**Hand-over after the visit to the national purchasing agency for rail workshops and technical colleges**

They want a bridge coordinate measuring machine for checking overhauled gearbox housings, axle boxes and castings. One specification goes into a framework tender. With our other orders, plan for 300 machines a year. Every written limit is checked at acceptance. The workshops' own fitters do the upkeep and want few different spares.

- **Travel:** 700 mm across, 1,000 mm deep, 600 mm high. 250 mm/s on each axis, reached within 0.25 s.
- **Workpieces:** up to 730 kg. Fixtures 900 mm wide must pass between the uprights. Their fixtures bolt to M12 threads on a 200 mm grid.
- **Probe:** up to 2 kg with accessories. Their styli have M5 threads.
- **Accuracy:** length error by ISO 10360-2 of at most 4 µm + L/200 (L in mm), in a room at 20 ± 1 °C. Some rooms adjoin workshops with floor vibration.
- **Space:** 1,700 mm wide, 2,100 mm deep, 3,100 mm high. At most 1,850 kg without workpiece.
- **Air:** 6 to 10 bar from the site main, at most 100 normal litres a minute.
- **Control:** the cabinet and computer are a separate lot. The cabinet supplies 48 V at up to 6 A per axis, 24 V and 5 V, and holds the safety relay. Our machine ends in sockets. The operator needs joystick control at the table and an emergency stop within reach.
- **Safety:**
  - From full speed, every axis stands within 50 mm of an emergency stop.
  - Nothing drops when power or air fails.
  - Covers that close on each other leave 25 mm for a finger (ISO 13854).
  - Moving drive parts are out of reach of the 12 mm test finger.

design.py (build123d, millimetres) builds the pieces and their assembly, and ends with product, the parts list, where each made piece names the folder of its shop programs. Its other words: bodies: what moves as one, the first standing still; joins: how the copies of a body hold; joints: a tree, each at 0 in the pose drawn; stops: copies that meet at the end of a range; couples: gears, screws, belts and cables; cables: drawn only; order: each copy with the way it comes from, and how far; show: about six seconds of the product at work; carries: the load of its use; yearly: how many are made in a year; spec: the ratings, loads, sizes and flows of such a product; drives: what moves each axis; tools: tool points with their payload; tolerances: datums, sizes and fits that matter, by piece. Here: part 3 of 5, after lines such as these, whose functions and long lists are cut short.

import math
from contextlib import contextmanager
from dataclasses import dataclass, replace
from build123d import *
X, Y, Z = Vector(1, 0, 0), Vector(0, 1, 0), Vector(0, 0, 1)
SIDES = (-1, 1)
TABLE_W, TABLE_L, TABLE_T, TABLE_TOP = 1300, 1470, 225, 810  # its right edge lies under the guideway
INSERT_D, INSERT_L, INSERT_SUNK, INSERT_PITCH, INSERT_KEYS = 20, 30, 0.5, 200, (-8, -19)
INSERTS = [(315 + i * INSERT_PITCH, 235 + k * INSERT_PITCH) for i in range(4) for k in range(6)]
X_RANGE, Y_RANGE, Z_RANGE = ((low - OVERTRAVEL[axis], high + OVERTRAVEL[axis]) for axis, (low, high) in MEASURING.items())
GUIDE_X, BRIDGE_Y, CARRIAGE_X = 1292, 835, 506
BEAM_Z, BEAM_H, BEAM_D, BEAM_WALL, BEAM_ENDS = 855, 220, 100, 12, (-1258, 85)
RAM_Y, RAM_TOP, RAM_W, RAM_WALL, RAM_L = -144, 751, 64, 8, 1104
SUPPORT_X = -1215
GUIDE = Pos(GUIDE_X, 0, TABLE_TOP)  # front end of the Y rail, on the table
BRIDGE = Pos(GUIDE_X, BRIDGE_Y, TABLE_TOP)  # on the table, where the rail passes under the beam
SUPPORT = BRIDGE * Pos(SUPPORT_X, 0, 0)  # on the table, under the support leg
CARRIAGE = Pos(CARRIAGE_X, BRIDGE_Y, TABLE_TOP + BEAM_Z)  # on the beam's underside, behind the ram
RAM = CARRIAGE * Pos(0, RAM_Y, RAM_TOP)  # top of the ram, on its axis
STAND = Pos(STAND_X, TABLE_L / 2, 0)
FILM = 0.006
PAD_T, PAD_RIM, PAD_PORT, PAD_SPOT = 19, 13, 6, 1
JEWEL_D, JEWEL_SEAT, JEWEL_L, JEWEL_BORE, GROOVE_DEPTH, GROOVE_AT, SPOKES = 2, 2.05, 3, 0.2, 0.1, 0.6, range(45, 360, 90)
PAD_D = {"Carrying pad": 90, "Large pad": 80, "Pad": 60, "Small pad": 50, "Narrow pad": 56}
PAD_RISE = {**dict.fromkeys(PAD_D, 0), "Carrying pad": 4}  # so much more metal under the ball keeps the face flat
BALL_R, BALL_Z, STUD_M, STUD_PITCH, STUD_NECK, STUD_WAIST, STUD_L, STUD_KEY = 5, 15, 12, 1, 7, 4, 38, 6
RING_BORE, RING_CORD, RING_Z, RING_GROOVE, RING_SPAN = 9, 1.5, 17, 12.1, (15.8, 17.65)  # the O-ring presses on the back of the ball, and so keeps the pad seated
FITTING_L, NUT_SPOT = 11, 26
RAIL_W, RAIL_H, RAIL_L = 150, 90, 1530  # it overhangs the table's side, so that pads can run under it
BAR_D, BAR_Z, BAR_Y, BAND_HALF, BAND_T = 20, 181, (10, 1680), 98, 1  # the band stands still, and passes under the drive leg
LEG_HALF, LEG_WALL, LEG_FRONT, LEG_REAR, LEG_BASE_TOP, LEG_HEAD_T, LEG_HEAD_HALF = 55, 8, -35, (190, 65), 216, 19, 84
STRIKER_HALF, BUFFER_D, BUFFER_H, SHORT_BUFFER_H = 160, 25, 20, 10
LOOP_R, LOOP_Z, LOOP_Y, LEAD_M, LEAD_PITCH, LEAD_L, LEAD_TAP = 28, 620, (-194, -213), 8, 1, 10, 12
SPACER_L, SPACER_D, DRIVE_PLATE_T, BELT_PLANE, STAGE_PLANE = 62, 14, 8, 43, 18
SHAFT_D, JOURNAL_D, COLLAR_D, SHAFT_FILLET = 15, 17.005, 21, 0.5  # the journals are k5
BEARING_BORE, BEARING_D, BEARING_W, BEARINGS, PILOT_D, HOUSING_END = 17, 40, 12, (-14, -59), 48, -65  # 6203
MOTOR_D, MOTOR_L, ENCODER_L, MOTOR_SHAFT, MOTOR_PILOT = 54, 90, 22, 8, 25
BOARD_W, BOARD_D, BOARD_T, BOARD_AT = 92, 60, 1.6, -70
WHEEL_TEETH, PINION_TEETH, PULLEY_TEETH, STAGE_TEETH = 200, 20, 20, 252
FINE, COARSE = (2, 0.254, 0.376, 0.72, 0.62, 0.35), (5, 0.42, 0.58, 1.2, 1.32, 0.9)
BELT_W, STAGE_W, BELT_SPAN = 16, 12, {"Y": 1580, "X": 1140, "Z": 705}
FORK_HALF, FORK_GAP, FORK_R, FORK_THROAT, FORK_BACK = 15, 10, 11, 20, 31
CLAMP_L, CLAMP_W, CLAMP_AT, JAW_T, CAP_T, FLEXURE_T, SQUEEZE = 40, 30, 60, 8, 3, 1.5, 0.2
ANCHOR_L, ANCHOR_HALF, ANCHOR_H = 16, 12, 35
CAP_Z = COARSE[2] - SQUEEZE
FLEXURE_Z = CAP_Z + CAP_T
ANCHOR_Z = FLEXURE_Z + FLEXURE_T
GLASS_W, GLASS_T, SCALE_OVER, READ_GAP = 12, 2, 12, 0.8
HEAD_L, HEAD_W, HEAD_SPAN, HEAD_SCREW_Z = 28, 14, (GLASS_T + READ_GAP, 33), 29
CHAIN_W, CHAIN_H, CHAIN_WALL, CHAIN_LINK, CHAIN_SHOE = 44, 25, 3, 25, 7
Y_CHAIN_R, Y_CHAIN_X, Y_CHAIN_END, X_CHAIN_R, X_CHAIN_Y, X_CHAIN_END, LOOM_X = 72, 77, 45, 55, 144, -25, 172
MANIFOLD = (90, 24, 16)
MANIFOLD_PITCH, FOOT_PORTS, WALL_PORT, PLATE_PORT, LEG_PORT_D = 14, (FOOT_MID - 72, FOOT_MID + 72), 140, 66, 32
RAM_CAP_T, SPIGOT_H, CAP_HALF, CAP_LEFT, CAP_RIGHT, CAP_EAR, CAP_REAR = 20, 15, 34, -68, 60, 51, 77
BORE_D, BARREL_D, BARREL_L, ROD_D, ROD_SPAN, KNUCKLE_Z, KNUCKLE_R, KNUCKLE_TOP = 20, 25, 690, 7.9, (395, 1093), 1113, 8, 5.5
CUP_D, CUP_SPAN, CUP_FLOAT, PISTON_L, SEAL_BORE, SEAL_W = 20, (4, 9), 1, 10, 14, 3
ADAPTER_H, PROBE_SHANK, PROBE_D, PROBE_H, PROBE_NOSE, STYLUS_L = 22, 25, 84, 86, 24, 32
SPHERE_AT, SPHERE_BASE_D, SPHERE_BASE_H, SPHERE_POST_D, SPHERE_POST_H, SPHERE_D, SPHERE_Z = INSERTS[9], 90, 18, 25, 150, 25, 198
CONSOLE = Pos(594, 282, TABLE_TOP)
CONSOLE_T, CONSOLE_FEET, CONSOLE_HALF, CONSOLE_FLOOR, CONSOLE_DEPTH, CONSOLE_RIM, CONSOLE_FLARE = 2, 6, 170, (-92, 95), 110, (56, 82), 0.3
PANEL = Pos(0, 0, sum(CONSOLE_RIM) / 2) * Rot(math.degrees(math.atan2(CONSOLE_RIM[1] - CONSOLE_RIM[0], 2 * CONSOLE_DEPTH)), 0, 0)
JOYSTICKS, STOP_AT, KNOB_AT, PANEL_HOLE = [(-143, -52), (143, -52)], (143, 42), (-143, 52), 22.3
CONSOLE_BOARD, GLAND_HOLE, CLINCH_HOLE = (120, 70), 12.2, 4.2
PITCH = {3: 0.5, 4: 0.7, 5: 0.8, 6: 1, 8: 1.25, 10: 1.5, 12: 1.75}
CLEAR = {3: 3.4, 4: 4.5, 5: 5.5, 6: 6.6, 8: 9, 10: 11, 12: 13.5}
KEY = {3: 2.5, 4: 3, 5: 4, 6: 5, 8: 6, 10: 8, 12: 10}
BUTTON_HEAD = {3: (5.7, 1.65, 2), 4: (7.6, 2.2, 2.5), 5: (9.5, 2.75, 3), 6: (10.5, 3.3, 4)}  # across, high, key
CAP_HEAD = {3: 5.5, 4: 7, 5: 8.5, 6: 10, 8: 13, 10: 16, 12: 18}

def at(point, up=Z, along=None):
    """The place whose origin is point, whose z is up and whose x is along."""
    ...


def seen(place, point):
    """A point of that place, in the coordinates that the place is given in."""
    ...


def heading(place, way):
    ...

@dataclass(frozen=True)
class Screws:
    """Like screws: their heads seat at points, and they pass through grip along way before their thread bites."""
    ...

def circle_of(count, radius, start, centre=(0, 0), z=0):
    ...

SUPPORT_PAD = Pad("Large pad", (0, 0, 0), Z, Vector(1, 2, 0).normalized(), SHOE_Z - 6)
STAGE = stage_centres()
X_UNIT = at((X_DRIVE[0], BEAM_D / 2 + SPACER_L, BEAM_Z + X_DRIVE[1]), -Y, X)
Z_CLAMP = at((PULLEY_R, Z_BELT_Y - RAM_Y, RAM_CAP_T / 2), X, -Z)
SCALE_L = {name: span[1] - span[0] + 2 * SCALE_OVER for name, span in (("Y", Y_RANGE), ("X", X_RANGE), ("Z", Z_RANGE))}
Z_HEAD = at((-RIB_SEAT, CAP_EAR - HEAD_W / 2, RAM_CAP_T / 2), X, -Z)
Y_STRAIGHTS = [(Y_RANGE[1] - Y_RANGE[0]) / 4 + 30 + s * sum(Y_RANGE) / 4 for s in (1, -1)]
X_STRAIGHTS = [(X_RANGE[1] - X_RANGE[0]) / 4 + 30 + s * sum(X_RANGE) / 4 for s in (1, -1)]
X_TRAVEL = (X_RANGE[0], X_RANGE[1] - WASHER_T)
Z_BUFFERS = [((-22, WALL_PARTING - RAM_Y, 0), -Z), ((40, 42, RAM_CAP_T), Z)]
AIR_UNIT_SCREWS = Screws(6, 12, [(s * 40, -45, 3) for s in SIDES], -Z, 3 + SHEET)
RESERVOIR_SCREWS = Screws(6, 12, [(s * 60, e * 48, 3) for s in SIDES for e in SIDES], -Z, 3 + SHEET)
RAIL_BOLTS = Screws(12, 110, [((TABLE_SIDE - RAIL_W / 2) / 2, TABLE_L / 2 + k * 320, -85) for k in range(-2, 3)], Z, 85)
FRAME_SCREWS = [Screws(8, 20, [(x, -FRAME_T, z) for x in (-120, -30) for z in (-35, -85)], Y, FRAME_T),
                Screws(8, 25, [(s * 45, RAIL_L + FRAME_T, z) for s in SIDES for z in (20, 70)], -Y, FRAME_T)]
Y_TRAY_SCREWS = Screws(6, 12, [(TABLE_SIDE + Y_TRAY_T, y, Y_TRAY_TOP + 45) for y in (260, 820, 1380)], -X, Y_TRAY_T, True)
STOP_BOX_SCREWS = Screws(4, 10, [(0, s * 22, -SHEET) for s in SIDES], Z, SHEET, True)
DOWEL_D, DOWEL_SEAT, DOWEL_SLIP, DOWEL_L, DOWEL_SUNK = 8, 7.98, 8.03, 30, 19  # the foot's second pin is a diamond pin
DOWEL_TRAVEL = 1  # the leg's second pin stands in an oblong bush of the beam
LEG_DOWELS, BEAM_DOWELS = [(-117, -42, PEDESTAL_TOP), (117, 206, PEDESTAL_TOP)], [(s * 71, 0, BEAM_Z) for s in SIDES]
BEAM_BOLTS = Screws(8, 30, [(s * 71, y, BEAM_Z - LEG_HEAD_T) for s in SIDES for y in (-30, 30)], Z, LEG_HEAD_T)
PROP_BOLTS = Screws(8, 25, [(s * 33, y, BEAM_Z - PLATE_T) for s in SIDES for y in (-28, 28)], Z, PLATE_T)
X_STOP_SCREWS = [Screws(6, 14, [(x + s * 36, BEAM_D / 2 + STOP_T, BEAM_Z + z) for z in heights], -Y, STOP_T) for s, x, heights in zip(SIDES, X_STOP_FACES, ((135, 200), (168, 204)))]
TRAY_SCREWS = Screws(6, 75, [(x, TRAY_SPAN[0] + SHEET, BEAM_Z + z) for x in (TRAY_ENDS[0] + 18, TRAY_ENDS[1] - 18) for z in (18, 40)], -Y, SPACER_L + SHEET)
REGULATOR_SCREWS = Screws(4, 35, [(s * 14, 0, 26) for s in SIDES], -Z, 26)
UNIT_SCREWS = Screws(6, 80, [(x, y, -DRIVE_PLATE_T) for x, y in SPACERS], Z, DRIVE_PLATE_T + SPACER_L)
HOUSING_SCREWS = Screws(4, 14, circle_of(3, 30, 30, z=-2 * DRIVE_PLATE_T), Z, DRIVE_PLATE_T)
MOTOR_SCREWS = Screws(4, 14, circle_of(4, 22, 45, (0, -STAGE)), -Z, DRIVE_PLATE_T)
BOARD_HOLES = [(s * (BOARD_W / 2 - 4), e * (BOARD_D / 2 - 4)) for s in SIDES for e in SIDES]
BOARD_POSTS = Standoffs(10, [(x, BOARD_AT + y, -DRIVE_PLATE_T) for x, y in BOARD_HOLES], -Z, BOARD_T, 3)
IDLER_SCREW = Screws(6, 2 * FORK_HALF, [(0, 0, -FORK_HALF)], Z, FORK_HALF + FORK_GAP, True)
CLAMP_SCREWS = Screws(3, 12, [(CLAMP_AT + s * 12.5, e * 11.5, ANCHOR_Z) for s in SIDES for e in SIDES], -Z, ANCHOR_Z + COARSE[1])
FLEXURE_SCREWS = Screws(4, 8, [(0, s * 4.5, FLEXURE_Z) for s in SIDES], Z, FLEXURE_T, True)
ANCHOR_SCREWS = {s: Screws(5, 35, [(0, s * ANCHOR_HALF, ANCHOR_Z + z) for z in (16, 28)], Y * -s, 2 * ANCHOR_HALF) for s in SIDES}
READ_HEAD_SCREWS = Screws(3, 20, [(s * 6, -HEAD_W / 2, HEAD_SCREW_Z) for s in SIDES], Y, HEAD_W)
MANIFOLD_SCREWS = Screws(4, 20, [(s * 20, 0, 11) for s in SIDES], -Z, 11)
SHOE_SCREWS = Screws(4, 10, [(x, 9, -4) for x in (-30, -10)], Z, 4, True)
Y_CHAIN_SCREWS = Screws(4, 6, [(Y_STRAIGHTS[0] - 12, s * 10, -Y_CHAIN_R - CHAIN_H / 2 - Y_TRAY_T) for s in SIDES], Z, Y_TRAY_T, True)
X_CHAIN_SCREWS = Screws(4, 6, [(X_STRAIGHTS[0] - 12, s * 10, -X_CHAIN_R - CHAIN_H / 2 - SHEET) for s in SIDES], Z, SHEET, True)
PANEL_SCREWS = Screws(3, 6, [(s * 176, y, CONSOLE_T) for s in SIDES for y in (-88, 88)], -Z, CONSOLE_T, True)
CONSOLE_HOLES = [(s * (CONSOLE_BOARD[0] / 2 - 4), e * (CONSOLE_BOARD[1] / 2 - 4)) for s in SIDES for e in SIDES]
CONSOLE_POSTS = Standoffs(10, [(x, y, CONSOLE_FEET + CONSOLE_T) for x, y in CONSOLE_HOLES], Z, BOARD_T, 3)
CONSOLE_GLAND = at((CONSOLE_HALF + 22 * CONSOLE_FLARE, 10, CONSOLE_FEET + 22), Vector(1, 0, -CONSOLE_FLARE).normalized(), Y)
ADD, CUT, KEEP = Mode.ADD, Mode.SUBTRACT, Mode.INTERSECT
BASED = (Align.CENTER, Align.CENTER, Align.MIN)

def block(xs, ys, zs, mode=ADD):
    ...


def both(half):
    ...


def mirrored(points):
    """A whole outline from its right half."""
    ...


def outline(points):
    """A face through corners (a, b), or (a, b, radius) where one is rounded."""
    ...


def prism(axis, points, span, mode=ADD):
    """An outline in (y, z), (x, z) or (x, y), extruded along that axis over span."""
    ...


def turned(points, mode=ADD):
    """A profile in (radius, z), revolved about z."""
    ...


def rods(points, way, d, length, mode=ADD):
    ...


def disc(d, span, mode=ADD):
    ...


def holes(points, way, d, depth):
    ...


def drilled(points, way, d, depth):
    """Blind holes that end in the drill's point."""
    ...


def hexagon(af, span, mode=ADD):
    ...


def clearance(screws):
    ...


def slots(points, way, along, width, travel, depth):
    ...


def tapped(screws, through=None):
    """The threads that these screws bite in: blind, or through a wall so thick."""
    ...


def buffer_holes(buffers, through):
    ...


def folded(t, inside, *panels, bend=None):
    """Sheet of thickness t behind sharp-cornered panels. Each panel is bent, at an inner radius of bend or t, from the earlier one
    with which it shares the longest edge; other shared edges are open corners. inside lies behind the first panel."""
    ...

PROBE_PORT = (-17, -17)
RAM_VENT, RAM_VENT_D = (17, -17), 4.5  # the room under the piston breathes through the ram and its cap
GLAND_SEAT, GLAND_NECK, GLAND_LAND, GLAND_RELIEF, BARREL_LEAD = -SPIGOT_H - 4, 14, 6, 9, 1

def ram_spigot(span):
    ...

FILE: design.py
def make_ram_cap():
    with BuildPart() as cap:
        prism("Z", [(-CAP_HALF, -CAP_HALF, 6), (CAP_RIGHT, -CAP_HALF, 12), (CAP_RIGHT, CAP_REAR, 2), (30, CAP_REAR), (18, CAP_REAR - 7, 12), (-30, CAP_REAR - 7, 12), (-42, CAP_REAR),
                    (CAP_LEFT, CAP_REAR, 2), (CAP_LEFT, CAP_EAR, 2), (-CAP_HALF, CAP_EAR, 6.5)], (0, RAM_CAP_T))
        ram_spigot((-SPIGOT_H, 0))
        disc(GLAND_NECK, (-SPIGOT_H, RAM_CAP_T), CUT)
        holes([(*PROBE_PORT, RAM_CAP_T)], -Z, LEAD_M, LEAD_TAP)
        holes([(*PROBE_PORT, RAM_CAP_T)], -Z, LEAD_M - LEAD_PITCH, RAM_CAP_T + SPIGOT_H)
        holes([(*RAM_VENT, RAM_CAP_T)], -Z, RAM_VENT_D, RAM_CAP_T + SPIGOT_H)
        buffer_holes(Z_BUFFERS, RAM_CAP_T)
        tapped(ANCHOR_SCREWS[1].within(Z_CLAMP))
        tapped(READ_HEAD_SCREWS.within(Z_HEAD))
    return cap.part


ADAPTER_SCREW_Z = -ADAPTER_H / 2


def make_probe_adapter():
    half = RAM_W / 2
    with BuildPart() as adapter:
        prism("Z", mirrored([(half, -half, 3), (half, half, 3)]), (-ADAPTER_H, 0))
        ram_spigot((0, SPIGOT_H))
        disc(PROBE_SHANK, (-ADAPTER_H, SPIGOT_H), CUT)  # H7, for the probe head's shank
        holes([(0, half, ADAPTER_SCREW_Z)], -Y, 6, half)
    return adapter.part


def make_gland():
    """Shuts the top of the barrel and bears up against the ram cap; the rod passes with a gap seal, whose land is short so that it can't jam."""
    bore, spigot, neck, low = ROD_D / 2 + 0.015, BORE_D / 2 - 0.03, GLAND_NECK / 2 - 0.02, GLAND_SEAT - 12
    with BuildPart() as gland:
        turned([(bore, low), (spigot - 0.5, low), (spigot, low + 0.5), (spigot, GLAND_SEAT), (BARREL_D / 2, GLAND_SEAT), (BARREL_D / 2, -SPIGOT_H), (neck, -SPIGOT_H), (neck, -0.5), (neck - 0.5, 0), (bore, 0)])
        disc(GLAND_RELIEF, (low + GLAND_LAND, 0), CUT)
    return gland.part


def make_barrel():
    bore, outside = BORE_D / 2, BARREL_D / 2  # cylinder tube is sold honed, to H7
    with BuildPart() as barrel:
        turned([(bore, -BARREL_L), (outside, -BARREL_L), (outside, 0), (bore + BARREL_LEAD, 0), (bore, -BARREL_LEAD)])
    return barrel.part


ROD_L, ROD_BORE, ROD_M, ROD_TAP, ROD_RELIEF, KNUCKLE_BORE = ROD_SPAN[1] - ROD_SPAN[0], 4, 5, 10, 3.8, 2


def make_piston_rod():
    with BuildPart() as rod:
        disc(ROD_D, (0, ROD_L))  # ground
        disc(ROD_BORE, (0, ROD_L), CUT)
        for z, way in ((0, Z), (ROD_L, -Z)):
            holes([(0, 0, z)], way, ROD_M, ROD_TAP)
            drilled([(0, 0, z)], way, ROD_M - PITCH[ROD_M], ROD_TAP + 2)
        holes([(ROD_D / 2, 0, 16)], -X, KNUCKLE_BORE, ROD_D)  # air into the barrel
    return rod.part


def rod_stud(way):
    """Profile of the M5 stud that goes into an end of the rod with thread sealant, from the shoulder on z = 0."""
    r, root = ROD_M / 2, ROD_RELIEF / 2
    return [(root, 0), (root, 2 * way), (r, 2 * way), (r, 7.4 * way), (root, 8 * way)]


SEAL_SPAN = (-(PISTON_L + SEAL_W) / 2, -(PISTON_L - SEAL_W) / 2)


def make_piston():
    """Rides on its lip seal, clear of the barrel."""
    r = BORE_D / 2 - 0.15
    with BuildPart() as piston:
        groove = [(r, SEAL_SPAN[0]), (SEAL_BORE / 2, SEAL_SPAN[0]), (SEAL_BORE / 2, SEAL_SPAN[1]), (r, SEAL_SPAN[1])]
        turned([(0, -PISTON_L), (r - 1, -PISTON_L), (r, 1 - PISTON_L), *groove, (r, -1), (r - 1, 0), *rod_stud(1), (0, 8)])
    return piston.part


def make_knuckle():
    """The ball by which the rod hangs in the tower's head; the air comes in through it."""
    low, top = ROD_SPAN[1] - KNUCKLE_Z, KNUCKLE_TOP
    with BuildPart() as knuckle:
        Sphere(KNUCKLE_R)
        disc(2 * KNUCKLE_R + 2, (top, KNUCKLE_R), CUT)
        turned([(0, 0), (ROD_D / 2, 0), (ROD_D / 2, low), *((r, z + low) for r, z in rod_stud(-1)), (0, low - 8)])
        disc(KNUCKLE_BORE, (low - 8, top), CUT)
        disc(5, (top - 6, top), CUT)
        drilled([(0, 0, top)], -Z, 4.2, 8)
    return knuckle.part


# Drive unit


def make_drive_plate():
    with BuildPart() as plate:
        prism("Z", mirrored([(14, 86, 10), (68, -64, 10), (68, -84, 10), (26, -160, 12)]), (-DRIVE_PLATE_T, 0))
        disc(PILOT_D, (-DRIVE_PLATE_T, 0), CUT)
        with BuildSketch():  # the motor slides to tighten the belt
            with Locations((0, -STAGE)):
                SlotCenterToCenter(3, MOTOR_PILOT + 0.4, rotation=90)
            with Locations(*(p[:2] for p in MOTOR_SCREWS.points)):
                SlotCenterToCenter(3, CLEAR[4], rotation=90)
        extrude(amount=-DRIVE_PLATE_T, mode=CUT)
        clearance(UNIT_SCREWS)
        tapped(HOUSING_SCREWS, DRIVE_PLATE_T)
        tapped(BOARD_POSTS.studs(), DRIVE_PLATE_T)
    return plate.part


CLIP_T, CLIP_GROOVE_D, CLIP_GROOVE_W = 1.75, 42.5, 1.85  # DIN 472 40 x 1.75
HOUSING_LIP, HOUSING_D, HOUSING_FLANGE = 35, 50, 72


def make_bearing_housing():
    """The outer rings slide into one H7 bore, between the lip and a circlip."""
    seat, lip, pilot, body, flange = BEARING_D / 2, HOUSING_LIP / 2, PILOT_D / 2 - 0.015, HOUSING_D / 2, HOUSING_FLANGE / 2
    top, face, back = BEARINGS[0] + BEARING_W, -DRIVE_PLATE_T, HOUSING_SCREWS.points[0][2]
    with BuildPart() as housing:
        turned([(lip, 0), (pilot - 0.5, 0), (pilot, -0.5), (pilot, face), (flange - 1, face), (flange, face - 1), (flange, back + 1), (flange - 1, back), (body, back, 1), (body, HOUSING_END + 1), (body - 1, HOUSING_END),
                (seat + 1, HOUSING_END), (seat, HOUSING_END + 1), (seat, top), (lip, top)])
        disc(CLIP_GROOVE_D, (BEARINGS[1] - CLIP_GROOVE_W, BEARINGS[1]), CUT)
        clearance(HOUSING_SCREWS)
    return housing.part


SHAFT_END, SHAFT_SHOULDER = 52.6, 2
KEY_W, KEY_L, KEY_SUNK, KEYWAY_RISE = 5, 16, 3, 2.3  # DIN 6885 A 5 x 5 x 16
KEY_SEATS = {piece: at((SHAFT_D / 2 - KEY_SUNK, 0, z), X, Z) for piece, z in (("Wheel", 13), ("Pulley", 35))}
JOURNALS = [(BEARINGS[1], BEARINGS[1] + BEARING_W), (BEARINGS[0], SHAFT_SHOULDER)]


def shaft_body(journal):
    r, collar, ((low, rear), (front, shoulder)) = SHAFT_D / 2, COLLAR_D / 2, JOURNALS
    turned([(0, low), (journal - 0.5, low), (journal, low + 0.5), (journal, rear, SHAFT_FILLET), (collar, rear), (collar, front), (journal, front, SHAFT_FILLET), (journal, shoulder - 0.2), (journal - 0.2, shoulder),
            (r, shoulder, SHAFT_FILLET), (r, SHAFT_END - 0.5), (r - 0.5, SHAFT_END), (0, SHAFT_END)])


def make_drive_shaft():
    """A bearing is pressed on from each end, against the collar."""
    with BuildPart() as shaft:
        shaft_body(JOURNAL_D / 2)
        with BuildSketch(*(Plane(seat) for seat in KEY_SEATS.values())):
            SlotOverall(KEY_L, KEY_W)
        extrude(amount=KEY_W, mode=CUT)
    return shaft.part


def make_spacer():
    with BuildPart() as spacer:
        disc(SPACER_D, (0, SPACER_L))
        chamfer(spacer.edges().filter_by(GeomType.CIRCLE), 0.5)
        disc(CLEAR[6], (0, SPACER_L), CUT)
    return spacer.part


def make_idler_fork():
    with BuildPart() as fork:
        with BuildSketch(Plane.XY.offset(-FORK_HALF)):
            Circle(FORK_R)
            Rectangle(FORK_BACK, 2 * FORK_R, align=(Align.MIN, Align.CENTER))
        extrude(amount=2 * FORK_HALF)
        prism("Y", [(-FORK_R - 1, -FORK_GAP), (FORK_THROAT, -FORK_GAP), (FORK_THROAT, FORK_GAP), (-FORK_R - 1, FORK_GAP)], both(FORK_R + 1), CUT)
        holes(IDLER_SCREW.points, Z, CLEAR[6], FORK_HALF)
        tapped(IDLER_SCREW, FORK_HALF - FORK_GAP)
        holes([(FORK_BACK, 0, 0)], -X, 8, FORK_BACK - FORK_THROAT)
    return fork.part


CLAMP = Pos(CLAMP_AT, 0, 0)


def make_belt_cap():
    """Squeezes the belt into the jaw's teeth; nothing else stops it."""
    with BuildPart() as cap:
        prism("Z", mirrored([(CLAMP_L / 2, -CLAMP_W / 2, 2), (CLAMP_L / 2, CLAMP_W / 2, 2)]), (CAP_Z, FLEXURE_Z))
        clearance(CLAMP_SCREWS.within(CLAMP.inverse()))
    return cap.part


def make_flexure():
    """Pulls and pushes along the belt and is soft across it, so that the drive doesn't steer the air bearings."""
    near, far = CLAMP_AT - CLAMP_L / 2, CLAMP_AT + CLAMP_L / 2
    half = [(-ANCHOR_L / 2, 9, 2), (near, 9, 3), (near, CLAMP_W / 2, 2), (far, CLAMP_W / 2, 2)]
    with BuildPart() as flexure:
        prism("Z", [*half, *((x, -y, r) for x, y, r in reversed(half))], (FLEXURE_Z, ANCHOR_Z))
        clearance(CLAMP_SCREWS)
        clearance(FLEXURE_SCREWS)
    return flexure.part


def make_belt_anchor():
    with BuildPart() as anchor:
        block(both(ANCHOR_L / 2), both(ANCHOR_HALF), (ANCHOR_Z, ANCHOR_Z + ANCHOR_H))
        clearance(ANCHOR_SCREWS[1])
        tapped(FLEXURE_SCREWS)
    return anchor.part


def make_junction_board():
    with BuildPart() as board:
        Box(BOARD_W, BOARD_D, BOARD_T, align=BASED)
        holes([(x, y, 0) for x, y in BOARD_HOLES], Z, 3.2, BOARD_T)
    return board.part


# Reference sphere and console


def make_sphere_base():
    r = SPHERE_BASE_D / 2
    with BuildPart() as base:
        turned([(6.5, 0), (r - 1, 0), (r, 1), (r, SPHERE_BASE_H - 3), (r - 3, SPHERE_BASE_H), (6.5, SPHERE_BASE_H)])
    return base.part


SPHERE_STUD, SPHERE_STEM = -18, Screws(6, 10, [(0, 0, SPHERE_POST_H)], -Z, 0)


def make_sphere_post():
    r = SPHERE_POST_D / 2
    with BuildPart() as post:
        turned([(0, SPHERE_STUD), (4.8, SPHERE_STUD), (6, SPHERE_STUD + 1.2), (6, SPHERE_BASE_H), (r, SPHERE_BASE_H), (r, SPHERE_POST_H - 50), (7, SPHERE_POST_H), (0, SPHERE_POST_H)])
        tapped(SPHERE_STEM)
        holes([(r, 0, 40)], -X, 6.6, 2 * r)  # for a tommy bar
    return post.part


def console_rim(s, end):
    z = CONSOLE_RIM[end]
    return s * (CONSOLE_HALF + (z - CONSOLE_FEET) * CONSOLE_FLARE), SIDES[end] * CONSOLE_DEPTH, z


CLINCH_NUTS = [at(p + screws.way * CONSOLE_T, screws.way) for screws in (PANEL_SCREWS.within(PANEL), CONSOLE_POSTS.studs()) for p in screws.mouths()]


def make_console_tray():
    floor = lambda s, end: (s * CONSOLE_HALF, CONSOLE_FLOOR[end], CONSOLE_FEET)
    ledge = lambda s: [console_rim(s, 0), console_rim(s, 1), *(Vector(s * 168, *console_rim(s, end)[1:]) + heading(PANEL, Y) * (-6 * SIDES[end]) for end in (1, 0))]
    with BuildPart() as tray:
        folded(CONSOLE_T, Z * 50, [floor(-1, 0), floor(1, 0), floor(1, 1), floor(-1, 1)], *([floor(-1, end), floor(1, end), console_rim(1, end), console_rim(-1, end)] for end in (0, 1)),
               *([floor(s, 0), floor(s, 1), console_rim(s, 1), console_rim(s, 0)] for s in SIDES), ledge(-1), ledge(1))
        with Locations(*(at(console_rim(0, end), Vector(console_rim(0, end)) - Vector(floor(0, end)), X) for end in (0, 1))):  # front and back stop short of the panel
            Box(3 * CONSOLE_HALF, 2 * CONSOLE_T + 0.02, 1.2, mode=CUT)
        for place in CLINCH_NUTS:
            holes([place.position], heading(place, -Z), CLINCH_HOLE, CONSOLE_T)
        holes([CONSOLE_GLAND.position], heading(CONSOLE_GLAND, -Z), GLAND_HOLE, CONSOLE_T)
    return tray.part


def make_console_panel():
    corners = [seen(PANEL.inverse(), console_rim(1, end)) for end in (0, 1)]
    with BuildPart() as panel:
        prism("Z", mirrored([(p.X, p.Y, 4) for p in corners]), (0, CONSOLE_T))
        clearance(PANEL_SCREWS)
        holes([(x, y, 0) for x, y in (*JOYSTICKS, STOP_AT)], Z, PANEL_HOLE, CONSOLE_T)
        holes([(*KNOB_AT, 0)], Z, 7.2, CONSOLE_T)
        with BuildSketch():  # for the keypad's tail
            with Locations((0, 60)):
                SlotOverall(30, 5)
        extrude(amount=CONSOLE_T, mode=CUT)
    return panel.part


def make_console_board():
    with BuildPart() as board:
        Box(*CONSOLE_BOARD, BOARD_T, align=BASED)
        holes([(x, y, 0) for x, y in CONSOLE_HOLES], Z, 3.2, BOARD_T)
    return board.part


# Bought: stone and ceramic, lapped and fitted with threaded bushes by their makers

ON_TABLE = Pos(GUIDE_X, 0, 0)
TABLE_SCREWS = [screws.within(ON_TABLE) for screws in (FRAME_SCREWS[0], Y_TRAY_SCREWS)]
RAIL_SCREWS = [RAIL_BOLTS, FRAME_SCREWS[1]]
BEAM_SCREWS = [BEAM_BOLTS, PROP_BOLTS.within(Pos(SUPPORT_X, 0, 0)), UNIT_SCREWS.within(X_UNIT), *X_STOP_SCREWS, TRAY_SCREWS]
BEAM_PORTS = [(0, 15), (SUPPORT_X, 0)]


def make_table():
    bolts = RAIL_BOLTS.within(ON_TABLE)
    with BuildPart() as table:
        block((0, TABLE_W), (0, TABLE_L), (-TABLE_T, 0))
        chamfer(table.edges(), 3)
        holes([(x, y, 0) for x, y in INSERTS], -Z, INSERT_D + 0.2, INSERT_L + INSERT_SUNK)
        clearance(bolts)
        holes(bolts.points, -Z, 22, TABLE_T)
        for screws in TABLE_SCREWS:
            tapped(screws, screws.depth())
    return table.part


def make_y_rail():
    with BuildPart() as rail:
        block(both(RAIL_W / 2), (0, RAIL_L), (0, RAIL_H))
        chamfer(rail.edges(), 2)
        for screws in RAIL_SCREWS:
            tapped(screws, screws.depth())
    return rail.part


def make_beam():
    with BuildPart() as beam:
        block(BEAM_ENDS, both(BEAM_D / 2), (BEAM_Z, BEAM_Z + BEAM_H))
        chamfer(beam.edges().filter_by(Axis.X), 2)
        prism("X", mirrored([(BEAM_D / 2 - BEAM_WALL, z, 3) for z in (BEAM_Z + BEAM_WALL, BEAM_Z + BEAM_H - BEAM_WALL)]), BEAM_ENDS, CUT)
        for screws in BEAM_SCREWS:
            tapped(screws, BEAM_WALL + 3)
        holes(BEAM_DOWELS[:1], Z, DOWEL_SLIP, BEAM_WALL)
        slots(BEAM_DOWELS[1:], Z, X, DOWEL_SLIP, DOWEL_TRAVEL, BEAM_WALL)
        holes([(x, y, BEAM_Z) for x, y in BEAM_PORTS], Z, 10, BEAM_WALL)  # air to the support leg
    return beam.part


def make_ram():
    with BuildPart() as ram:
        block(both(RAM_W / 2), both(RAM_W / 2), (-RAM_L, 0))
        chamfer(ram.edges().filter_by(Axis.Z), 2)
        prism("Z", mirrored([(RAM_W / 2 - RAM_WALL, s * (RAM_W / 2 - RAM_WALL), 4) for s in SIDES]), (-RAM_L, 0), CUT)
    return ram.part


def glass_scale(axis):
    """Lies on the guide itself, on its elastic tape, and is cemented at its reference mark alone: it keeps the glass's own 8 microns a metre and kelvin."""
    with BuildPart() as scale:
        block(both(SCALE_L[axis] / 2), both(GLASS_W / 2), (0, GLASS_T))
    return scale.part


def puck(d, span, bore=0):
    with BuildPart() as part:
        disc(d, span)
        if bore:
            disc(bore, span, CUT)
    return part.part


# Bought: fasteners


def shank(m, length):
    lead = 0.6 * PITCH[m]
    return [(0, -length), (m / 2 - lead, -length), (m / 2, lead - length), (m / 2, 0)]


def cap_screw(m, length):
    r = CAP_HEAD[m] / 2
    with BuildPart() as screw:
        turned([*shank(m, length), (r, 0), (r, 0.9 * m), (r - 0.1 * m, m), (0, m)])
        hexagon(KEY[m], (m / 2, m), CUT)
    return screw.part


def button_screw(m, length):
    across, high, key = BUTTON_HEAD[m]
    with BuildPart() as screw:
        turned([*shank(m, length), (across / 2, 0), (across / 2, 0.2 * high), (0.7 * key, high, high), (0, high)])
        hexagon(key, (0.35 * high, high), CUT)
    return screw.part


def set_screw(m, length):
    with BuildPart() as screw:
        turned([*shank(m, length), (0, 0)])
        hexagon(m / 2, (-m / 2, 0), CUT)
    return screw.part


def nut(m, af, high):
    with BuildPart() as part:
        hexagon(af, (0, high))
        disc(m, (0, high), CUT)
    return part.part


def standoff(m, length):
    with BuildPart() as post:
        hexagon(CAP_HEAD[m], (0, length))
        disc(m, (-2 * m, 0))
        disc(m, (length - 2 * m, length), CUT)
    return post.part


def make_clinch_nut():
    with BuildPart() as part:
        turned([(1.5, -0.9), (CLINCH_HOLE / 2, -0.9), (CLINCH_HOLE / 2, 0), (3.15, 0), (3.15, 1.5), (1.5, 1.5)])
    return part.part


def dowel(d, length):
    with BuildPart() as pin:
        disc(d, (0, length))
        chamfer(pin.edges().filter_by(GeomType.CIRCLE), d / 10)
    return pin.part


def make_diamond_pin():
    """Its head bears only across x, so that the distance between a pair of holes needn't be true."""
    r = DOWEL_D / 2
    with BuildPart() as pin:
        add(dowel(DOWEL_D, DOWEL_L))
        for s in SIDES:
            prism("Z", [(s * x, y) for x, y in ((1, r), (r - 1.5, 0), (1, -r), (r + 1, -r), (r + 1, r))], (DOWEL_SUNK, DOWEL_L), CUT)
    return pin.part


def make_circlip():
    r = CLIP_GROOVE_D / 2
    with BuildPart() as clip:
        disc(CLIP_GROOVE_D - 6.2, (0, CLIP_T))
        block(both(8.5), (-r, 5.8 - r), (0, CLIP_T), CUT)
    with BuildPart() as ring:
        disc(CLIP_GROOVE_D, (0, CLIP_T))
        add(clip.part, mode=CUT)
        block(both(3.5), (-r, 0), (0, CLIP_T), CUT)
        holes([(s * 6, 4.3 - r, 0) for s in SIDES], Z, 2.5, CLIP_T)
    return ring.part


def make_inner_ring():
    with BuildPart() as ring:
        add(puck(24.4, (0, BEARING_W), BEARING_BORE))
        chamfer(ring.edges().filter_by(GeomType.CIRCLE).group_by(SortBy.RADIUS)[0], SHAFT_FILLET)
    return ring.part

def make_key():
    with BuildPart() as key:
        with BuildSketch():
            SlotOverall(KEY_L, KEY_W)
        extrude(amount=KEY_W)
    return key.part


# Bought: drives. The set screws of the pulleys: height on the shaft, flat or key that they bear on, length

MOTOR_FACE, MOTOR_END, MOTOR_FLAT, KEY_TOP = -DRIVE_PLATE_T, 25, 3.5, SHAFT_D / 2 - KEY_SUNK + KEY_W
SET_SCREWS = {"Pinion": (6, MOTOR_FLAT, 5), "Wheel": (7.5, KEY_TOP, 6), "Pulley": (30, KEY_TOP, 5)}
HUB_D = {"Pinion": 18, "Wheel": 32, "Pulley": 28}
ON_MOTOR = Pos(0, STAGE, 0)


def pitch_radius(form, teeth):
    return teeth * form[0] / (2 * math.pi)


def toothed(form, teeth, span):
    _, land, _, height, root, tip = form
    r, corners = pitch_radius(form, teeth), []
    for k in range(teeth):
        for along, depth in ((-root - 0.1, land), (-tip - 0.1, land + height + 0.1), (tip + 0.1, land + height + 0.1), (root + 0.1, land)):
            turn = 2 * math.pi * k / teeth + along / r
            corners.append(((r - depth) * math.cos(turn), (r - depth) * math.sin(turn)))
    prism("Z", corners, span)


def hub(piece, span, bore, end):
    disc(HUB_D[piece], span)
    disc(bore, (span[0], end), CUT)
    if piece in KEY_SEATS:
        block((0, bore / 2 + KEYWAY_RISE), both(KEY_W / 2), (span[0], end), CUT)
    holes([(0, 0, SET_SCREWS[piece][0])], X, 4, HUB_D[piece])


def make_pinion():
    with BuildPart() as pinion:
        toothed(FINE, PINION_TEETH, (11.5, 24.5))
        disc(16, (24.5, 25.5))
        hub("Pinion", (2, 11.5), MOTOR_SHAFT, 25.5)
    return pinion.part


def make_wheel():
    with BuildPart() as wheel:
        toothed(FINE, WHEEL_TEETH, (11, 25))
        disc(116, (15, 25), CUT)
        holes(circle_of(6, 36, 0, z=11), Z, 26, 4)
        hub("Wheel", (SHAFT_SHOULDER, 25), SHAFT_D, 25)
        turned([(0, SHAFT_SHOULDER), (SHAFT_D / 2 + SHAFT_FILLET, SHAFT_SHOULDER), (0, SHAFT_SHOULDER + SHAFT_D / 2 + SHAFT_FILLET)], CUT)
    return wheel.part


def flanged(middle):
    half = BELT_W / 2 + 0.6
    toothed(COARSE, PULLEY_TEETH, (middle - half, middle + half))
    for s in SIDES:
        disc(36, sorted((middle + s * half, middle + s * (half + 1))))


def make_pulley():
    with BuildPart() as pulley:
        flanged(BELT_PLANE)
        hub("Pulley", (25, BELT_PLANE - BELT_W / 2 - 1), SHAFT_D, SHAFT_END)
    return pulley.part


def make_idler():
    with BuildPart() as idler:
        flanged(0)
        disc(10.1, both(FORK_GAP), CUT)
        disc(19.1, both(6.05), CUT)
    return idler.part


def make_idler_sleeve():
    with BuildPart() as sleeve:
        disc(10, both(FORK_GAP))
        disc(19, both(6))
        disc(6.1, both(FORK_GAP), CUT)
    return sleeve.part


def loop(big, small, centres, height):
    """The smooth outline that runs so high over two pitch circles."""
    slope = math.asin((big - small) / centres)
    first, second = (Vector(x + (r + height) * math.sin(slope), (r + height) * math.cos(slope)) for x, r in ((0, big), (centres, small)))
    below = lambda p: Vector(p.X, -p.Y)
    return Wire([Edge.make_line(first, second), Edge.make_three_point_arc(second, (centres + small + height, 0), below(second)),
                 Edge.make_line(below(second), below(first)), Edge.make_three_point_arc(below(first), (-big - height, 0), first)])


def toothed_belt(form, teeth, centres, width):
    """In place round two pulleys with so many teeth, the first at the origin and the second on +x."""
    pitch, land, back, height, root, tip = form
    big, small = (pitch_radius(form, count) for count in teeth)
    slope = math.asin((big - small) / centres)
    wrap, run = big * (math.pi / 2 + slope), centres * math.cos(slope)
    half = wrap + run + small * (math.pi / 2 - slope)

    def point(along, depth):
        side, along = (1, along) if 0 <= along <= half else (-1, abs(along if along < 0 else 2 * half - along))
        if along < wrap + run:
            turn, r, x, straight = math.pi - min(along, wrap) / big, big - depth, 0, max(0, along - wrap)
        else:
            turn, r, x, straight = (half - along) / small, small - depth, centres, 0
        return x + r * math.cos(turn) + straight * math.cos(slope), side * (r * math.sin(turn) - straight * math.sin(slope)), 0

    tooth = ((-root, land), (-tip, land + height), (tip, land + height), (root, land))
    inside = Wire.make_polygon([point(k * pitch + along, depth) for k in range(round(2 * half / pitch)) for along, depth in tooth])
    with BuildPart() as belt:
        extrude(Face(loop(big, small, centres, back), [inside]).moved(Pos(0, 0, -width / 2)), width, dir=Z)
    return belt.part


def axis_belt(axis):
    return toothed_belt(COARSE, (PULLEY_TEETH, PULLEY_TEETH), BELT_SPAN[axis], BELT_W)


def make_belt_jaw():
    """Its grooves have the belt's own tooth form, so that the clamp has no play."""
    pitch, land, _, height, root, tip = COARSE
    with BuildPart() as jaw:
        block(both(CLAMP_L / 2), both(CLAMP_W / 2), (-land - JAW_T, -land))
        for x in range(-CLAMP_L // 2, CLAMP_L // 2 + 1, pitch):
            prism("Y", [(x - root, -land), (x - tip, -land - height), (x + tip, -land - height), (x + root, -land)], both(CLAMP_W / 2), CUT)
        tapped(CLAMP_SCREWS.within(CLAMP.inverse()), JAW_T)
    return jaw.part


def make_stage_belt():
    return toothed_belt(FINE, (WHEEL_TEETH, PINION_TEETH), STAGE, STAGE_W)


ARMATURE = (MOTOR_FACE - 74, MOTOR_FACE - 14)
MOTOR_BACK = MOTOR_FACE - MOTOR_L


def motor_leads(brake_l):
    """Where the leads leave a motor, and how thick they are; a brake of that length lies between motor and encoder."""
    leads = {"motor": ((0, MOTOR_D / 2 + 6, MOTOR_BACK + 12), 5), "encoder": ((10, MOTOR_D / 2, MOTOR_BACK - brake_l - ENCODER_L / 2), 4)}
    return {**leads, "brake": ((-8, MOTOR_D / 2 + 2, MOTOR_BACK - brake_l / 2), 3)} if brake_l else leads


def motor_case(brake_l):
    r, back = MOTOR_D / 2, MOTOR_BACK - brake_l
    with BuildPart() as motor:
        turned([(0, back - ENCODER_L), (r - 2, back - ENCODER_L, 3), (r - 2, back), (r, back, 1), (r, MOTOR_FACE, 1), (MOTOR_PILOT / 2, MOTOR_FACE), (MOTOR_PILOT / 2, MOTOR_FACE + 2), (0, MOTOR_FACE + 2)])
        rods([point for point, _ in motor_leads(brake_l).values()], -Y, 10, 12)
        disc(MOTOR_SHAFT + 0.1, (ARMATURE[1], 0), CUT)
        disc(36.1, (ARMATURE[0] - 0.05, ARMATURE[1] + 0.05), CUT)
        tapped(MOTOR_SCREWS.within(ON_MOTOR), 8)
    return motor.part


def make_rotor():
    with BuildPart() as rotor:
        disc(36, ARMATURE)
        disc(MOTOR_SHAFT, (ARMATURE[1], MOTOR_END))
        block((MOTOR_FLAT, MOTOR_SHAFT), both(MOTOR_SHAFT), (2, 10), CUT)
    return rotor.part


# Bought: band and chains


def make_band():
    """Closes the guideway's slot; a bar goes through the hem at each end."""
    ends, r = (0, BAR_Y[1] - BAR_Y[0]), BAR_D / 2
    with BuildPart() as band:
        block(ends, (r, r + BAND_T), both(BAND_HALF))
        for d, mode in ((BAR_D + 2 * BAND_T, ADD), (BAR_D, CUT)):
            rods([(x, 0, -BAND_HALF) for x in ends], Z, d, 2 * BAND_HALF, mode)
    return band.part


def cable_chain(r, straights, screws):
    """Bends round the origin; its fixed end is on the lower run, its moving end on the upper."""
    high, wide = CHAIN_H / 2, CHAIN_W / 2
    spots = [Location((x, 0, s * r)) for s, length in zip(SIDES, straights) for x in range(8, int(length) - 4, CHAIN_LINK)]
    count = round(math.pi * r / CHAIN_LINK)
    spots += [Rot(0, -180 * (k + 0.5) / count, 0) * Pos(0, 0, r) for k in range(count)]
    with BuildPart() as chain:
        with BuildSketch(*(Plane.XZ.offset(y) for y in (-wide, wide - CHAIN_WALL))):
            Circle(r + high)
            Circle(r - high, mode=CUT)
            Rectangle(2 * r, 4 * r, align=(Align.MIN, Align.CENTER), mode=CUT)
            for s, length in zip(SIDES, straights):
                with Locations((length / 2, s * r)):
                    Rectangle(length, CHAIN_H)
        extrude(amount=CHAIN_WALL)
        with Locations(*(spot * Pos(0, 0, s * (high - 1.5)) for spot in spots for s in SIDES)):
            Box(8, CHAIN_W - CHAIN_WALL, 2)
        block((straights[0] - 24, straights[0]), both(wide), (-r - high, 5 - r - high))
        tapped(screws, 5)
    return chain.part


def make_y_chain():
    return cable_chain(Y_CHAIN_R, Y_STRAIGHTS, Y_CHAIN_SCREWS)


def make_x_chain():
    return cable_chain(X_CHAIN_R, X_STRAIGHTS, X_CHAIN_SCREWS)


def make_chain_shoe():
    with BuildPart() as shoe:
        block((-40, 0), both(CHAIN_W / 2), (0.2 - CHAIN_SHOE, 0))
        block((-40, 0), both(CHAIN_W / 2 - CHAIN_WALL), (-CHAIN_SHOE, -SHOE_SCREWS.grip), CUT)
        clearance(SHOE_SCREWS)
    return shoe.part


# Bought: sensors and air

HEAD_LEAD = Vector(0, -HEAD_W / 2 - 6, 14)


def make_read_head():
    """Screwed on from the side, through slots, so that gap and tilt are set with the signal live."""
    with BuildPart() as head:
        block(both(HEAD_L / 2), both(HEAD_W / 2), HEAD_SPAN)
        chamfer(head.edges().filter_by(Axis.Z), 1)
        rods([HEAD_LEAD], Y, LEAD_M, 6)
        with BuildSketch(*(Plane(point, Z, Y) for point in READ_HEAD_SCREWS.points)) as slots:
            SlotCenterToCenter(1, CLEAR[READ_HEAD_SCREWS.m])
        extrude(slots.sketch, HEAD_W, Y, mode=CUT)
    return head.part


def make_lead_socket():
    with BuildPart() as socket:
        disc(LEAD_M, both(LEAD_L))
        hexagon(10, (0, 3))
        disc(LEAD_M - 2, (4, LEAD_L), CUT)
    return socket.part


def rubber_buffer(high):
    with BuildPart() as buffer:
        turned([*shank(6, 10), (BUFFER_D / 2, 0), (BUFFER_D / 2, high, 2), (0, high)])
    return buffer.part


def make_o_ring():
    with BuildPart() as ring:
        Torus((RING_BORE + RING_CORD) / 2, RING_CORD / 2)
    return ring.part


def make_piston_seal():
    """Its lips look up, toward the air."""
    inner, outer, low, high = SEAL_BORE / 2, BORE_D / 2, SEAL_SPAN[0], SEAL_SPAN[1] - 0.5
    with BuildPart() as seal:
        turned([(inner, low), (outer - 0.2, low), (outer + 0.2, high), (outer - 0.5, high), ((inner + outer) / 2, low + 1.2), (inner + 0.6, high), (inner - 0.1, high)])
    return seal.part


def make_fitting():
    with BuildPart() as fitting:
        turned([*shank(5, 4), (3.9, 0), (3.9, FITTING_L - 2), (3, FITTING_L - 2), (3, FITTING_L - 1), (3.9, FITTING_L - 1), (3.9, FITTING_L), (0, FITTING_L)])
        hexagon(8, (0, 4))
        disc(2.5, (-4, FITTING_L), CUT)
        disc(4, (2, FITTING_L), CUT)
    return fitting.part


ELBOW_MOUTH = (16, 0, 7)


def make_elbow():
    with BuildPart() as elbow:
        turned([*shank(5, 4), (4.5, 0), (4.5, 12, 1), (0, 12)])
        rods([ELBOW_MOUTH], -X, 8, ELBOW_MOUTH[0])
        disc(2.5, (-4, ELBOW_MOUTH[2]), CUT)
        holes([ELBOW_MOUTH], -X, 4, ELBOW_MOUTH[0] + 2)
    return elbow.part


def manifold_port(side, k):
    """The outlets count from the middle outward."""
    return Vector((k - math.copysign(0.5, k)) * MANIFOLD_PITCH, side * MANIFOLD[1] / 2, MANIFOLD[2] / 2)


def manifold_end(side):
    return Vector(side * MANIFOLD[0] / 2, 0, MANIFOLD[2] / 2)


def make_manifold():
    with BuildPart() as manifold:
        Box(*MANIFOLD, align=BASED)
        chamfer(manifold.edges().filter_by(Axis.Z), 2)
        for s in SIDES:
            holes([manifold_port(s, k) for k in (-3, -2, -1, 1, 2, 3)], Y * -s, 4, 7)
            holes([manifold_end(s)], X * -s, 6, 7)
        clearance(MANIFOLD_SCREWS)
        holes(MANIFOLD_SCREWS.points, Z, 8, MANIFOLD[2])
    return manifold.part


def blanking_plug(d):
    with BuildPart() as plug:
        turned([*shank(d, 7), (d / 2 + 1, 0), (d / 2 + 1, 8, 1), (0, 8)])
    return plug.part


REDUCER_L = 14


def make_reducer():
    with BuildPart() as reducer:
        turned([*shank(6, 7), (4.5, 0), (4.5, REDUCER_L), (0, REDUCER_L)])
        disc(2.5, (-7, REDUCER_L), CUT)
        disc(4, (4, REDUCER_L), CUT)
    return reducer.part


def make_cable_bush():
    r = LEG_PORT_D / 2
    with BuildPart() as bush:
        turned([(r - 1, -LEG_WALL), (r, -LEG_WALL), (r, 0), (r + 1.5, 0), (r + 1.5, 1.5), (r - 1, 1.5, 1)])
    return bush.part


REGULATOR_IN, REGULATOR_OUT = (0, 18, 13), (-20, -9, 13)


def make_regulator():
    with BuildPart() as regulator:
        prism("Z", mirrored([(20, -18, 4), (20, 18, 4)]), (0, REGULATOR_SCREWS.grip))
        turned([(0, 26), (9, 26), (9, 52), (7, 52), (7, 56), (10, 56), (10, 70, 2), (0, 70)])
        holes([REGULATOR_IN], -Y, 6, 8)
        holes([REGULATOR_OUT], X, 4, 4)
        clearance(REGULATOR_SCREWS)
    return regulator.part


AIR_OUT, PRESSURE_LEAD = (105, 0, 28), (82, -34, 28)


def make_air_unit():
    """Shut-off valve, two filters, regulator with gauge, pressure switch and, behind it, a non-return valve, on one bracket."""
    with BuildPart() as unit:
        prism("Z", mirrored([(55, -57, 5), (55, 20, 5)]), (0, 3))
        for x in range(-84, 85, 42):
            block((x - 20, x + 20), both(20), (3, 52))
        rods([(-120, 0, 28)], X, 14, 120 + AIR_OUT[0])  # G1/4 inlet
        rods([(x, 20, 28) for x in (-42, 0)], Y, 36, 85)
        rods([(-84, -20, 28), (42, -20, 34)], -Y, 22, 14)
        rods([(PRESSURE_LEAD[0], -20, 28)], -Y, 18, 14)
        rods([(42, 0, 52)], Z, 38, 14)
        holes(AIR_UNIT_SCREWS.points, -Z, CLEAR[6], 3)
    return unit.part


RESERVOIR_PORTS = [(s * 125, 0, 42) for s in SIDES]


def make_reservoir():
    (end, _, high), r = RESERVOIR_PORTS[1], 36
    with BuildPart() as reservoir:
        revolve(outline([(12 - end, 0), (end - 12, 0), (end - 12, r, 24), (12 - end, r, 24)]).moved(Pos(0, 0, high)), Axis((0, 0, high), X))
        rods(RESERVOIR_PORTS[:1], X, 18, 2 * end)
        for x, y, _ in RESERVOIR_SCREWS.points[1::2]:
            prism("X", mirrored([(y + 10, 0), (y + 10, 3), (24, 3), (24, high - 20)]), (x - 10, x + 10))
        holes(RESERVOIR_SCREWS.points, -Z, CLEAR[6], 3)
    return reservoir.part


# Bought: probe, sphere and controls

PROBE_STUD, PROBE_SOCKET = 30, 38
STYLUS_THREAD = Screws(5, 6, [(0, 0, -PROBE_H - PROBE_NOSE)], Z, 0)


def make_probe():
    r, end = PROBE_D / 2, -PROBE_H - PROBE_NOSE
    with BuildPart() as probe:
        turned([(0, PROBE_STUD), (PROBE_SHANK / 2 - 1, PROBE_STUD), (PROBE_SHANK / 2, PROBE_STUD - 1), (PROBE_SHANK / 2, 0), (r - 10, 0), (r, -9, 4), (r, 20 - PROBE_H, 6), (r - 16, -PROBE_H), (18, -PROBE_H), (12, end), (0, end)])
        disc(6.4, (PROBE_STUD, PROBE_SOCKET))
        tapped(STYLUS_THREAD, STYLUS_THREAD.depth())
    return probe.part


def make_stylus():
    with BuildPart() as stylus:
        turned([(0, 6), (2.5, 6), (2.5, 0), (5.5, 0), (5.5, -8), (2, -12), (2, -STYLUS_L), (0, -STYLUS_L)])
        with Locations((0, 0, -STYLUS_L)):
            Sphere(4)
    return stylus.part


def make_sphere():
    rise = SPHERE_Z - SPHERE_POST_H
    with BuildPart() as sphere:
        turned([*shank(SPHERE_STEM.m, SPHERE_STEM.length), (6.5, 0), (6.5, 12), (4, 20), (4, rise), (0, rise)])
        with Locations((0, 0, rise)):
            Sphere(SPHERE_D / 2)
    return sphere.part


STOP_BOX_SIZE = (64, 76, 22)
STOP_BOX_GLANDS = [Vector(x, 88, 12) for x in (17, -3)]


def make_stop_box():
    wide, high, deep = STOP_BOX_SIZE
    with BuildPart() as box:
        prism("Z", mirrored([(wide / 2, s * high / 2, 6) for s in SIDES]), (0, deep))
        fillet(box.edges().group_by(Axis.Z)[-1], 3)
        for d, short in ((8, 0), (15, 26)):  # a gland with a bend guard for each cable
            rods([gland - Y * short for gland in STOP_BOX_GLANDS], -Y, d, STOP_BOX_GLANDS[0].Y - short - high / 2)
        disc(16, (deep - 8, deep), CUT)
        disc(18, (deep - 8, deep - 6), CUT)
        tapped(STOP_BOX_SCREWS, STOP_BOX_SCREWS.depth())
    return box.part


def make_mushroom():
    with BuildPart() as mushroom:
        turned([(0, -8), (9, -8), (9, -6), (8, -6), (8, 4), (15, 4), (15, 12, 6), (0, 12)])
    return mushroom.part


def panel_unit(top, behind):
    """A unit for a 22 mm panel hole: top is its profile over the panel."""
    with BuildPart() as unit:
        turned([(0, -behind), (10, -behind), (10, -12), (11, -12), (11, 0), *top])
    return unit.part


STICK_BODY, STOP_BODY, SOCKET_BODY, STOP_COLLAR, POT_BODY = 28, 32, 16, 9, 12


def make_joystick():
    return panel_unit([(17, 0), (17, 4), (13, 6), (13, 9), (9, 11), (9, 14), (4, 19), (4, 30), (8, 62, 3), (0, 62)], STICK_BODY)


def make_stop_button():
    return panel_unit([(21, 0), (21, 2), (14, 2), (14, STOP_COLLAR), (8, STOP_COLLAR), (8, STOP_COLLAR - 6), (9, STOP_COLLAR - 6), (9, STOP_COLLAR - 8), (0, STOP_COLLAR - 8)], STOP_BODY)


def keyed_socket(keys):
    with BuildPart() as socket:
        add(panel_unit([(14, 0), (14, 3), (11, 3), (11, 14), (9, 14), (9, 4), (0, 4)], SOCKET_BODY))
        rods(circle_of(keys, 9, 90, z=4), Z, 3, 9)
    return socket.part


def make_potentiometer():
    with BuildPart() as pot:
        turned([(0, -POT_BODY), (8.5, -POT_BODY), (8.5, 0), (3.5, 0), (3.5, 7), (3, 7), (3, 17), (0, 17)])
    return pot.part


def make_knob():
    with BuildPart() as knob:
        turned([(3, 8), (14, 8), (14, 10), (11, 11), (10, 24, 2), (0, 24), (0, 17), (3, 17)])
    return knob.part


def make_keypad():
    with BuildPart() as keypad:
        prism("Z", mirrored([(108, -86, 4), (108, 86, 4)]), (0, 1))
        with BuildSketch(Plane.XY.offset(1)):
            with Locations((0, -22)):
                with GridLocations(25, 24, 8, 5):
                    RectangleRounded(19, 17, 2)
            with Locations((0, 60)):  # display
                RectangleRounded(130, 30, 2)
        extrude(amount=1.5)
    return keypad.part


def make_cable_gland():
    with BuildPart() as gland:
        turned([(0, -8), (6, -8), (6, 5.5), (8.4, 5.5), (8.4, 17), (6, 22), (0, 22)])
        hexagon(15, (0, 3.5))
        disc(6, (-8, 22), CUT)
    return gland.part


def make_rubber_foot():
    with BuildPart() as foot:
        turned([(0, 0), (10, 0), (8.4, -CONSOLE_FEET), (0, -CONSOLE_FEET)])
    return foot.part


# Putting it together, step by step

PLACES, BODIES, JOINS, JOINTS, COUPLES, STOPS, DRIVES, ORDER = {}, {"frame": []}, [], [], [], [], [], []
OPEN_STEPS, HERE = [ORDER], Location()


def rounded(vector):
    return [round(v, 4) + 0 for v in Vector(vector)]


def join(how, first, *others):
    JOINS.extend([first, other, how] for other in others)


@dataclass(frozen=True)
class Site:
    """A body, and the coordinates in which things are fitted to it."""

    body: str
    frame: Location

    def within(self, place):
        return Site(self.body, self.frame * place)

    def copy(self, piece, place=HERE):
        PLACES.setdefault(piece, []).append(self.frame * place)
        BODIES.setdefault(self.body, []).append(f"{piece}-{len(PLACES[piece])}")
        return BODIES[self.body][-1]

    def step(self, names, *moves):
        """The moves lead from the pieces' place outward; the first step of a group has none."""
        step, moves = {"put": list(names)}, [heading(self.frame, move) for move in moves]
        if len(moves) == 1:
            step.update({"from": rounded(moves[0].normalized()), "travel": round(moves[0].length)})
        elif moves:
            step["path"] = [rounded(move) for move in moves]
        OPEN_STEPS[-1].append(step)
        return list(names)

    def put(self, piece, place, *moves):
        return self.step([self.copy(piece, place)], *moves)[0]

    def put_all(self, piece, places, *moves):
        return self.step([self.copy(piece, place) for place in places], *moves)

    def thread(self, piece, place):
        name = self.copy(piece, place)
        OPEN_STEPS[-1].append({"put": [name], "in_place": "threaded"})
        return name

    def screw(self, *sets, then=()):
        for screws in sets:
            piece = f"{'Button' if screws.button else 'Cap'} screw M{screws.m}x{screws.length}"
            self.put_all(piece, [at(p, -screws.way) for p in screws.points], screws.way * -(screws.length + 2), *then)

    def nuts(self, screws):
        self.put_all(f"Nut M{screws.m}", [at(p, screws.way) for p in screws.mouths()], screws.way * (screws.length - screws.grip + 2))

    def posts(self, *sets, then=()):
        for posts in sets:
            self.put_all(f"Standoff M{posts.m}x{posts.length:g}", [at(p, posts.way) for p in posts.points], posts.way * (2 * posts.m + 8), *then)

    @contextmanager
    def group(self, name, *moves):
        """What is built aside first, and then comes in by these moves."""
        OPEN_STEPS.append([])
        yield self
        ORDER.append({"group": name, "steps": OPEN_STEPS.pop()})
        self.step(["@" + name], *moves)

    def hinge(self, body, place=HERE):
        """A body that turns about the z of that place."""
        frame = self.frame * place
        JOINTS.append({"name": body, "type": "hinge", "on": self.body, "moves": body, "at": rounded(frame.position), "axis": rounded(heading(frame, Z))})
        return Site(body, frame)

    def slide(self, axis, body, frame, way, span):
        JOINTS.append({"name": axis, "type": "slide", "on": self.body, "moves": body, "at": rounded(frame.position), "axis": rounded(way), "range": list(span)})
        return Site(body, frame)


floor = Site("frame", HERE)
stand, guide, console = floor.within(STAND), floor.within(GUIDE), floor.within(CONSOLE)
bridge = floor.slide("Y", "bridge", BRIDGE, Y, Y_RANGE)
carriage = bridge.slide("X", "carriage", CARRIAGE, X, X_TRAVEL)
ram = carriage.slide("Z", "ram", RAM, Z, Z_RANGE)
support = Site("bridge", SUPPORT)
FLIPPED = Rot(180, 0, 0)


def fit_pad(site, pad, *moves):
    """Stud and lock nut go in first. The pad snaps on the ball by its O-ring, and hangs there until the guide is between the pads."""
    stud = site.put("Ball stud", at(pad.above(BALL_Z + PAD_RISE[pad.piece] + FILM), pad.out), pad.out * 45)
    site.put("Lock nut M12x1", at(pad.above(pad.nut), pad.out), pad.out * (-25 if pad is SUPPORT_PAD else 20))
    with site.group(f"air pad {len(PLACES['Ball stud'])}", pad.out * -12, *moves):
        join("glue", site.put(pad.piece, pad.place()), site.put("Jewel", pad.place() * Pos(0, 0, GROOVE_DEPTH), pad.out * -6))
        site.put("Air fitting", pad.place() * at((PAD_D[pad.piece] / 2 - PAD_SPOT, 0, PAD_PORT), X, Y), pad.port * 8)
        join("snap", stud, site.put("O-ring", pad.place() * Pos(0, 0, RING_Z + PAD_RISE[pad.piece]), pad.out * 6))


def fit_buffer(site, buffer, piece="Buffer"):
    return site.put(piece, at(*buffer), buffer[1] * 12)
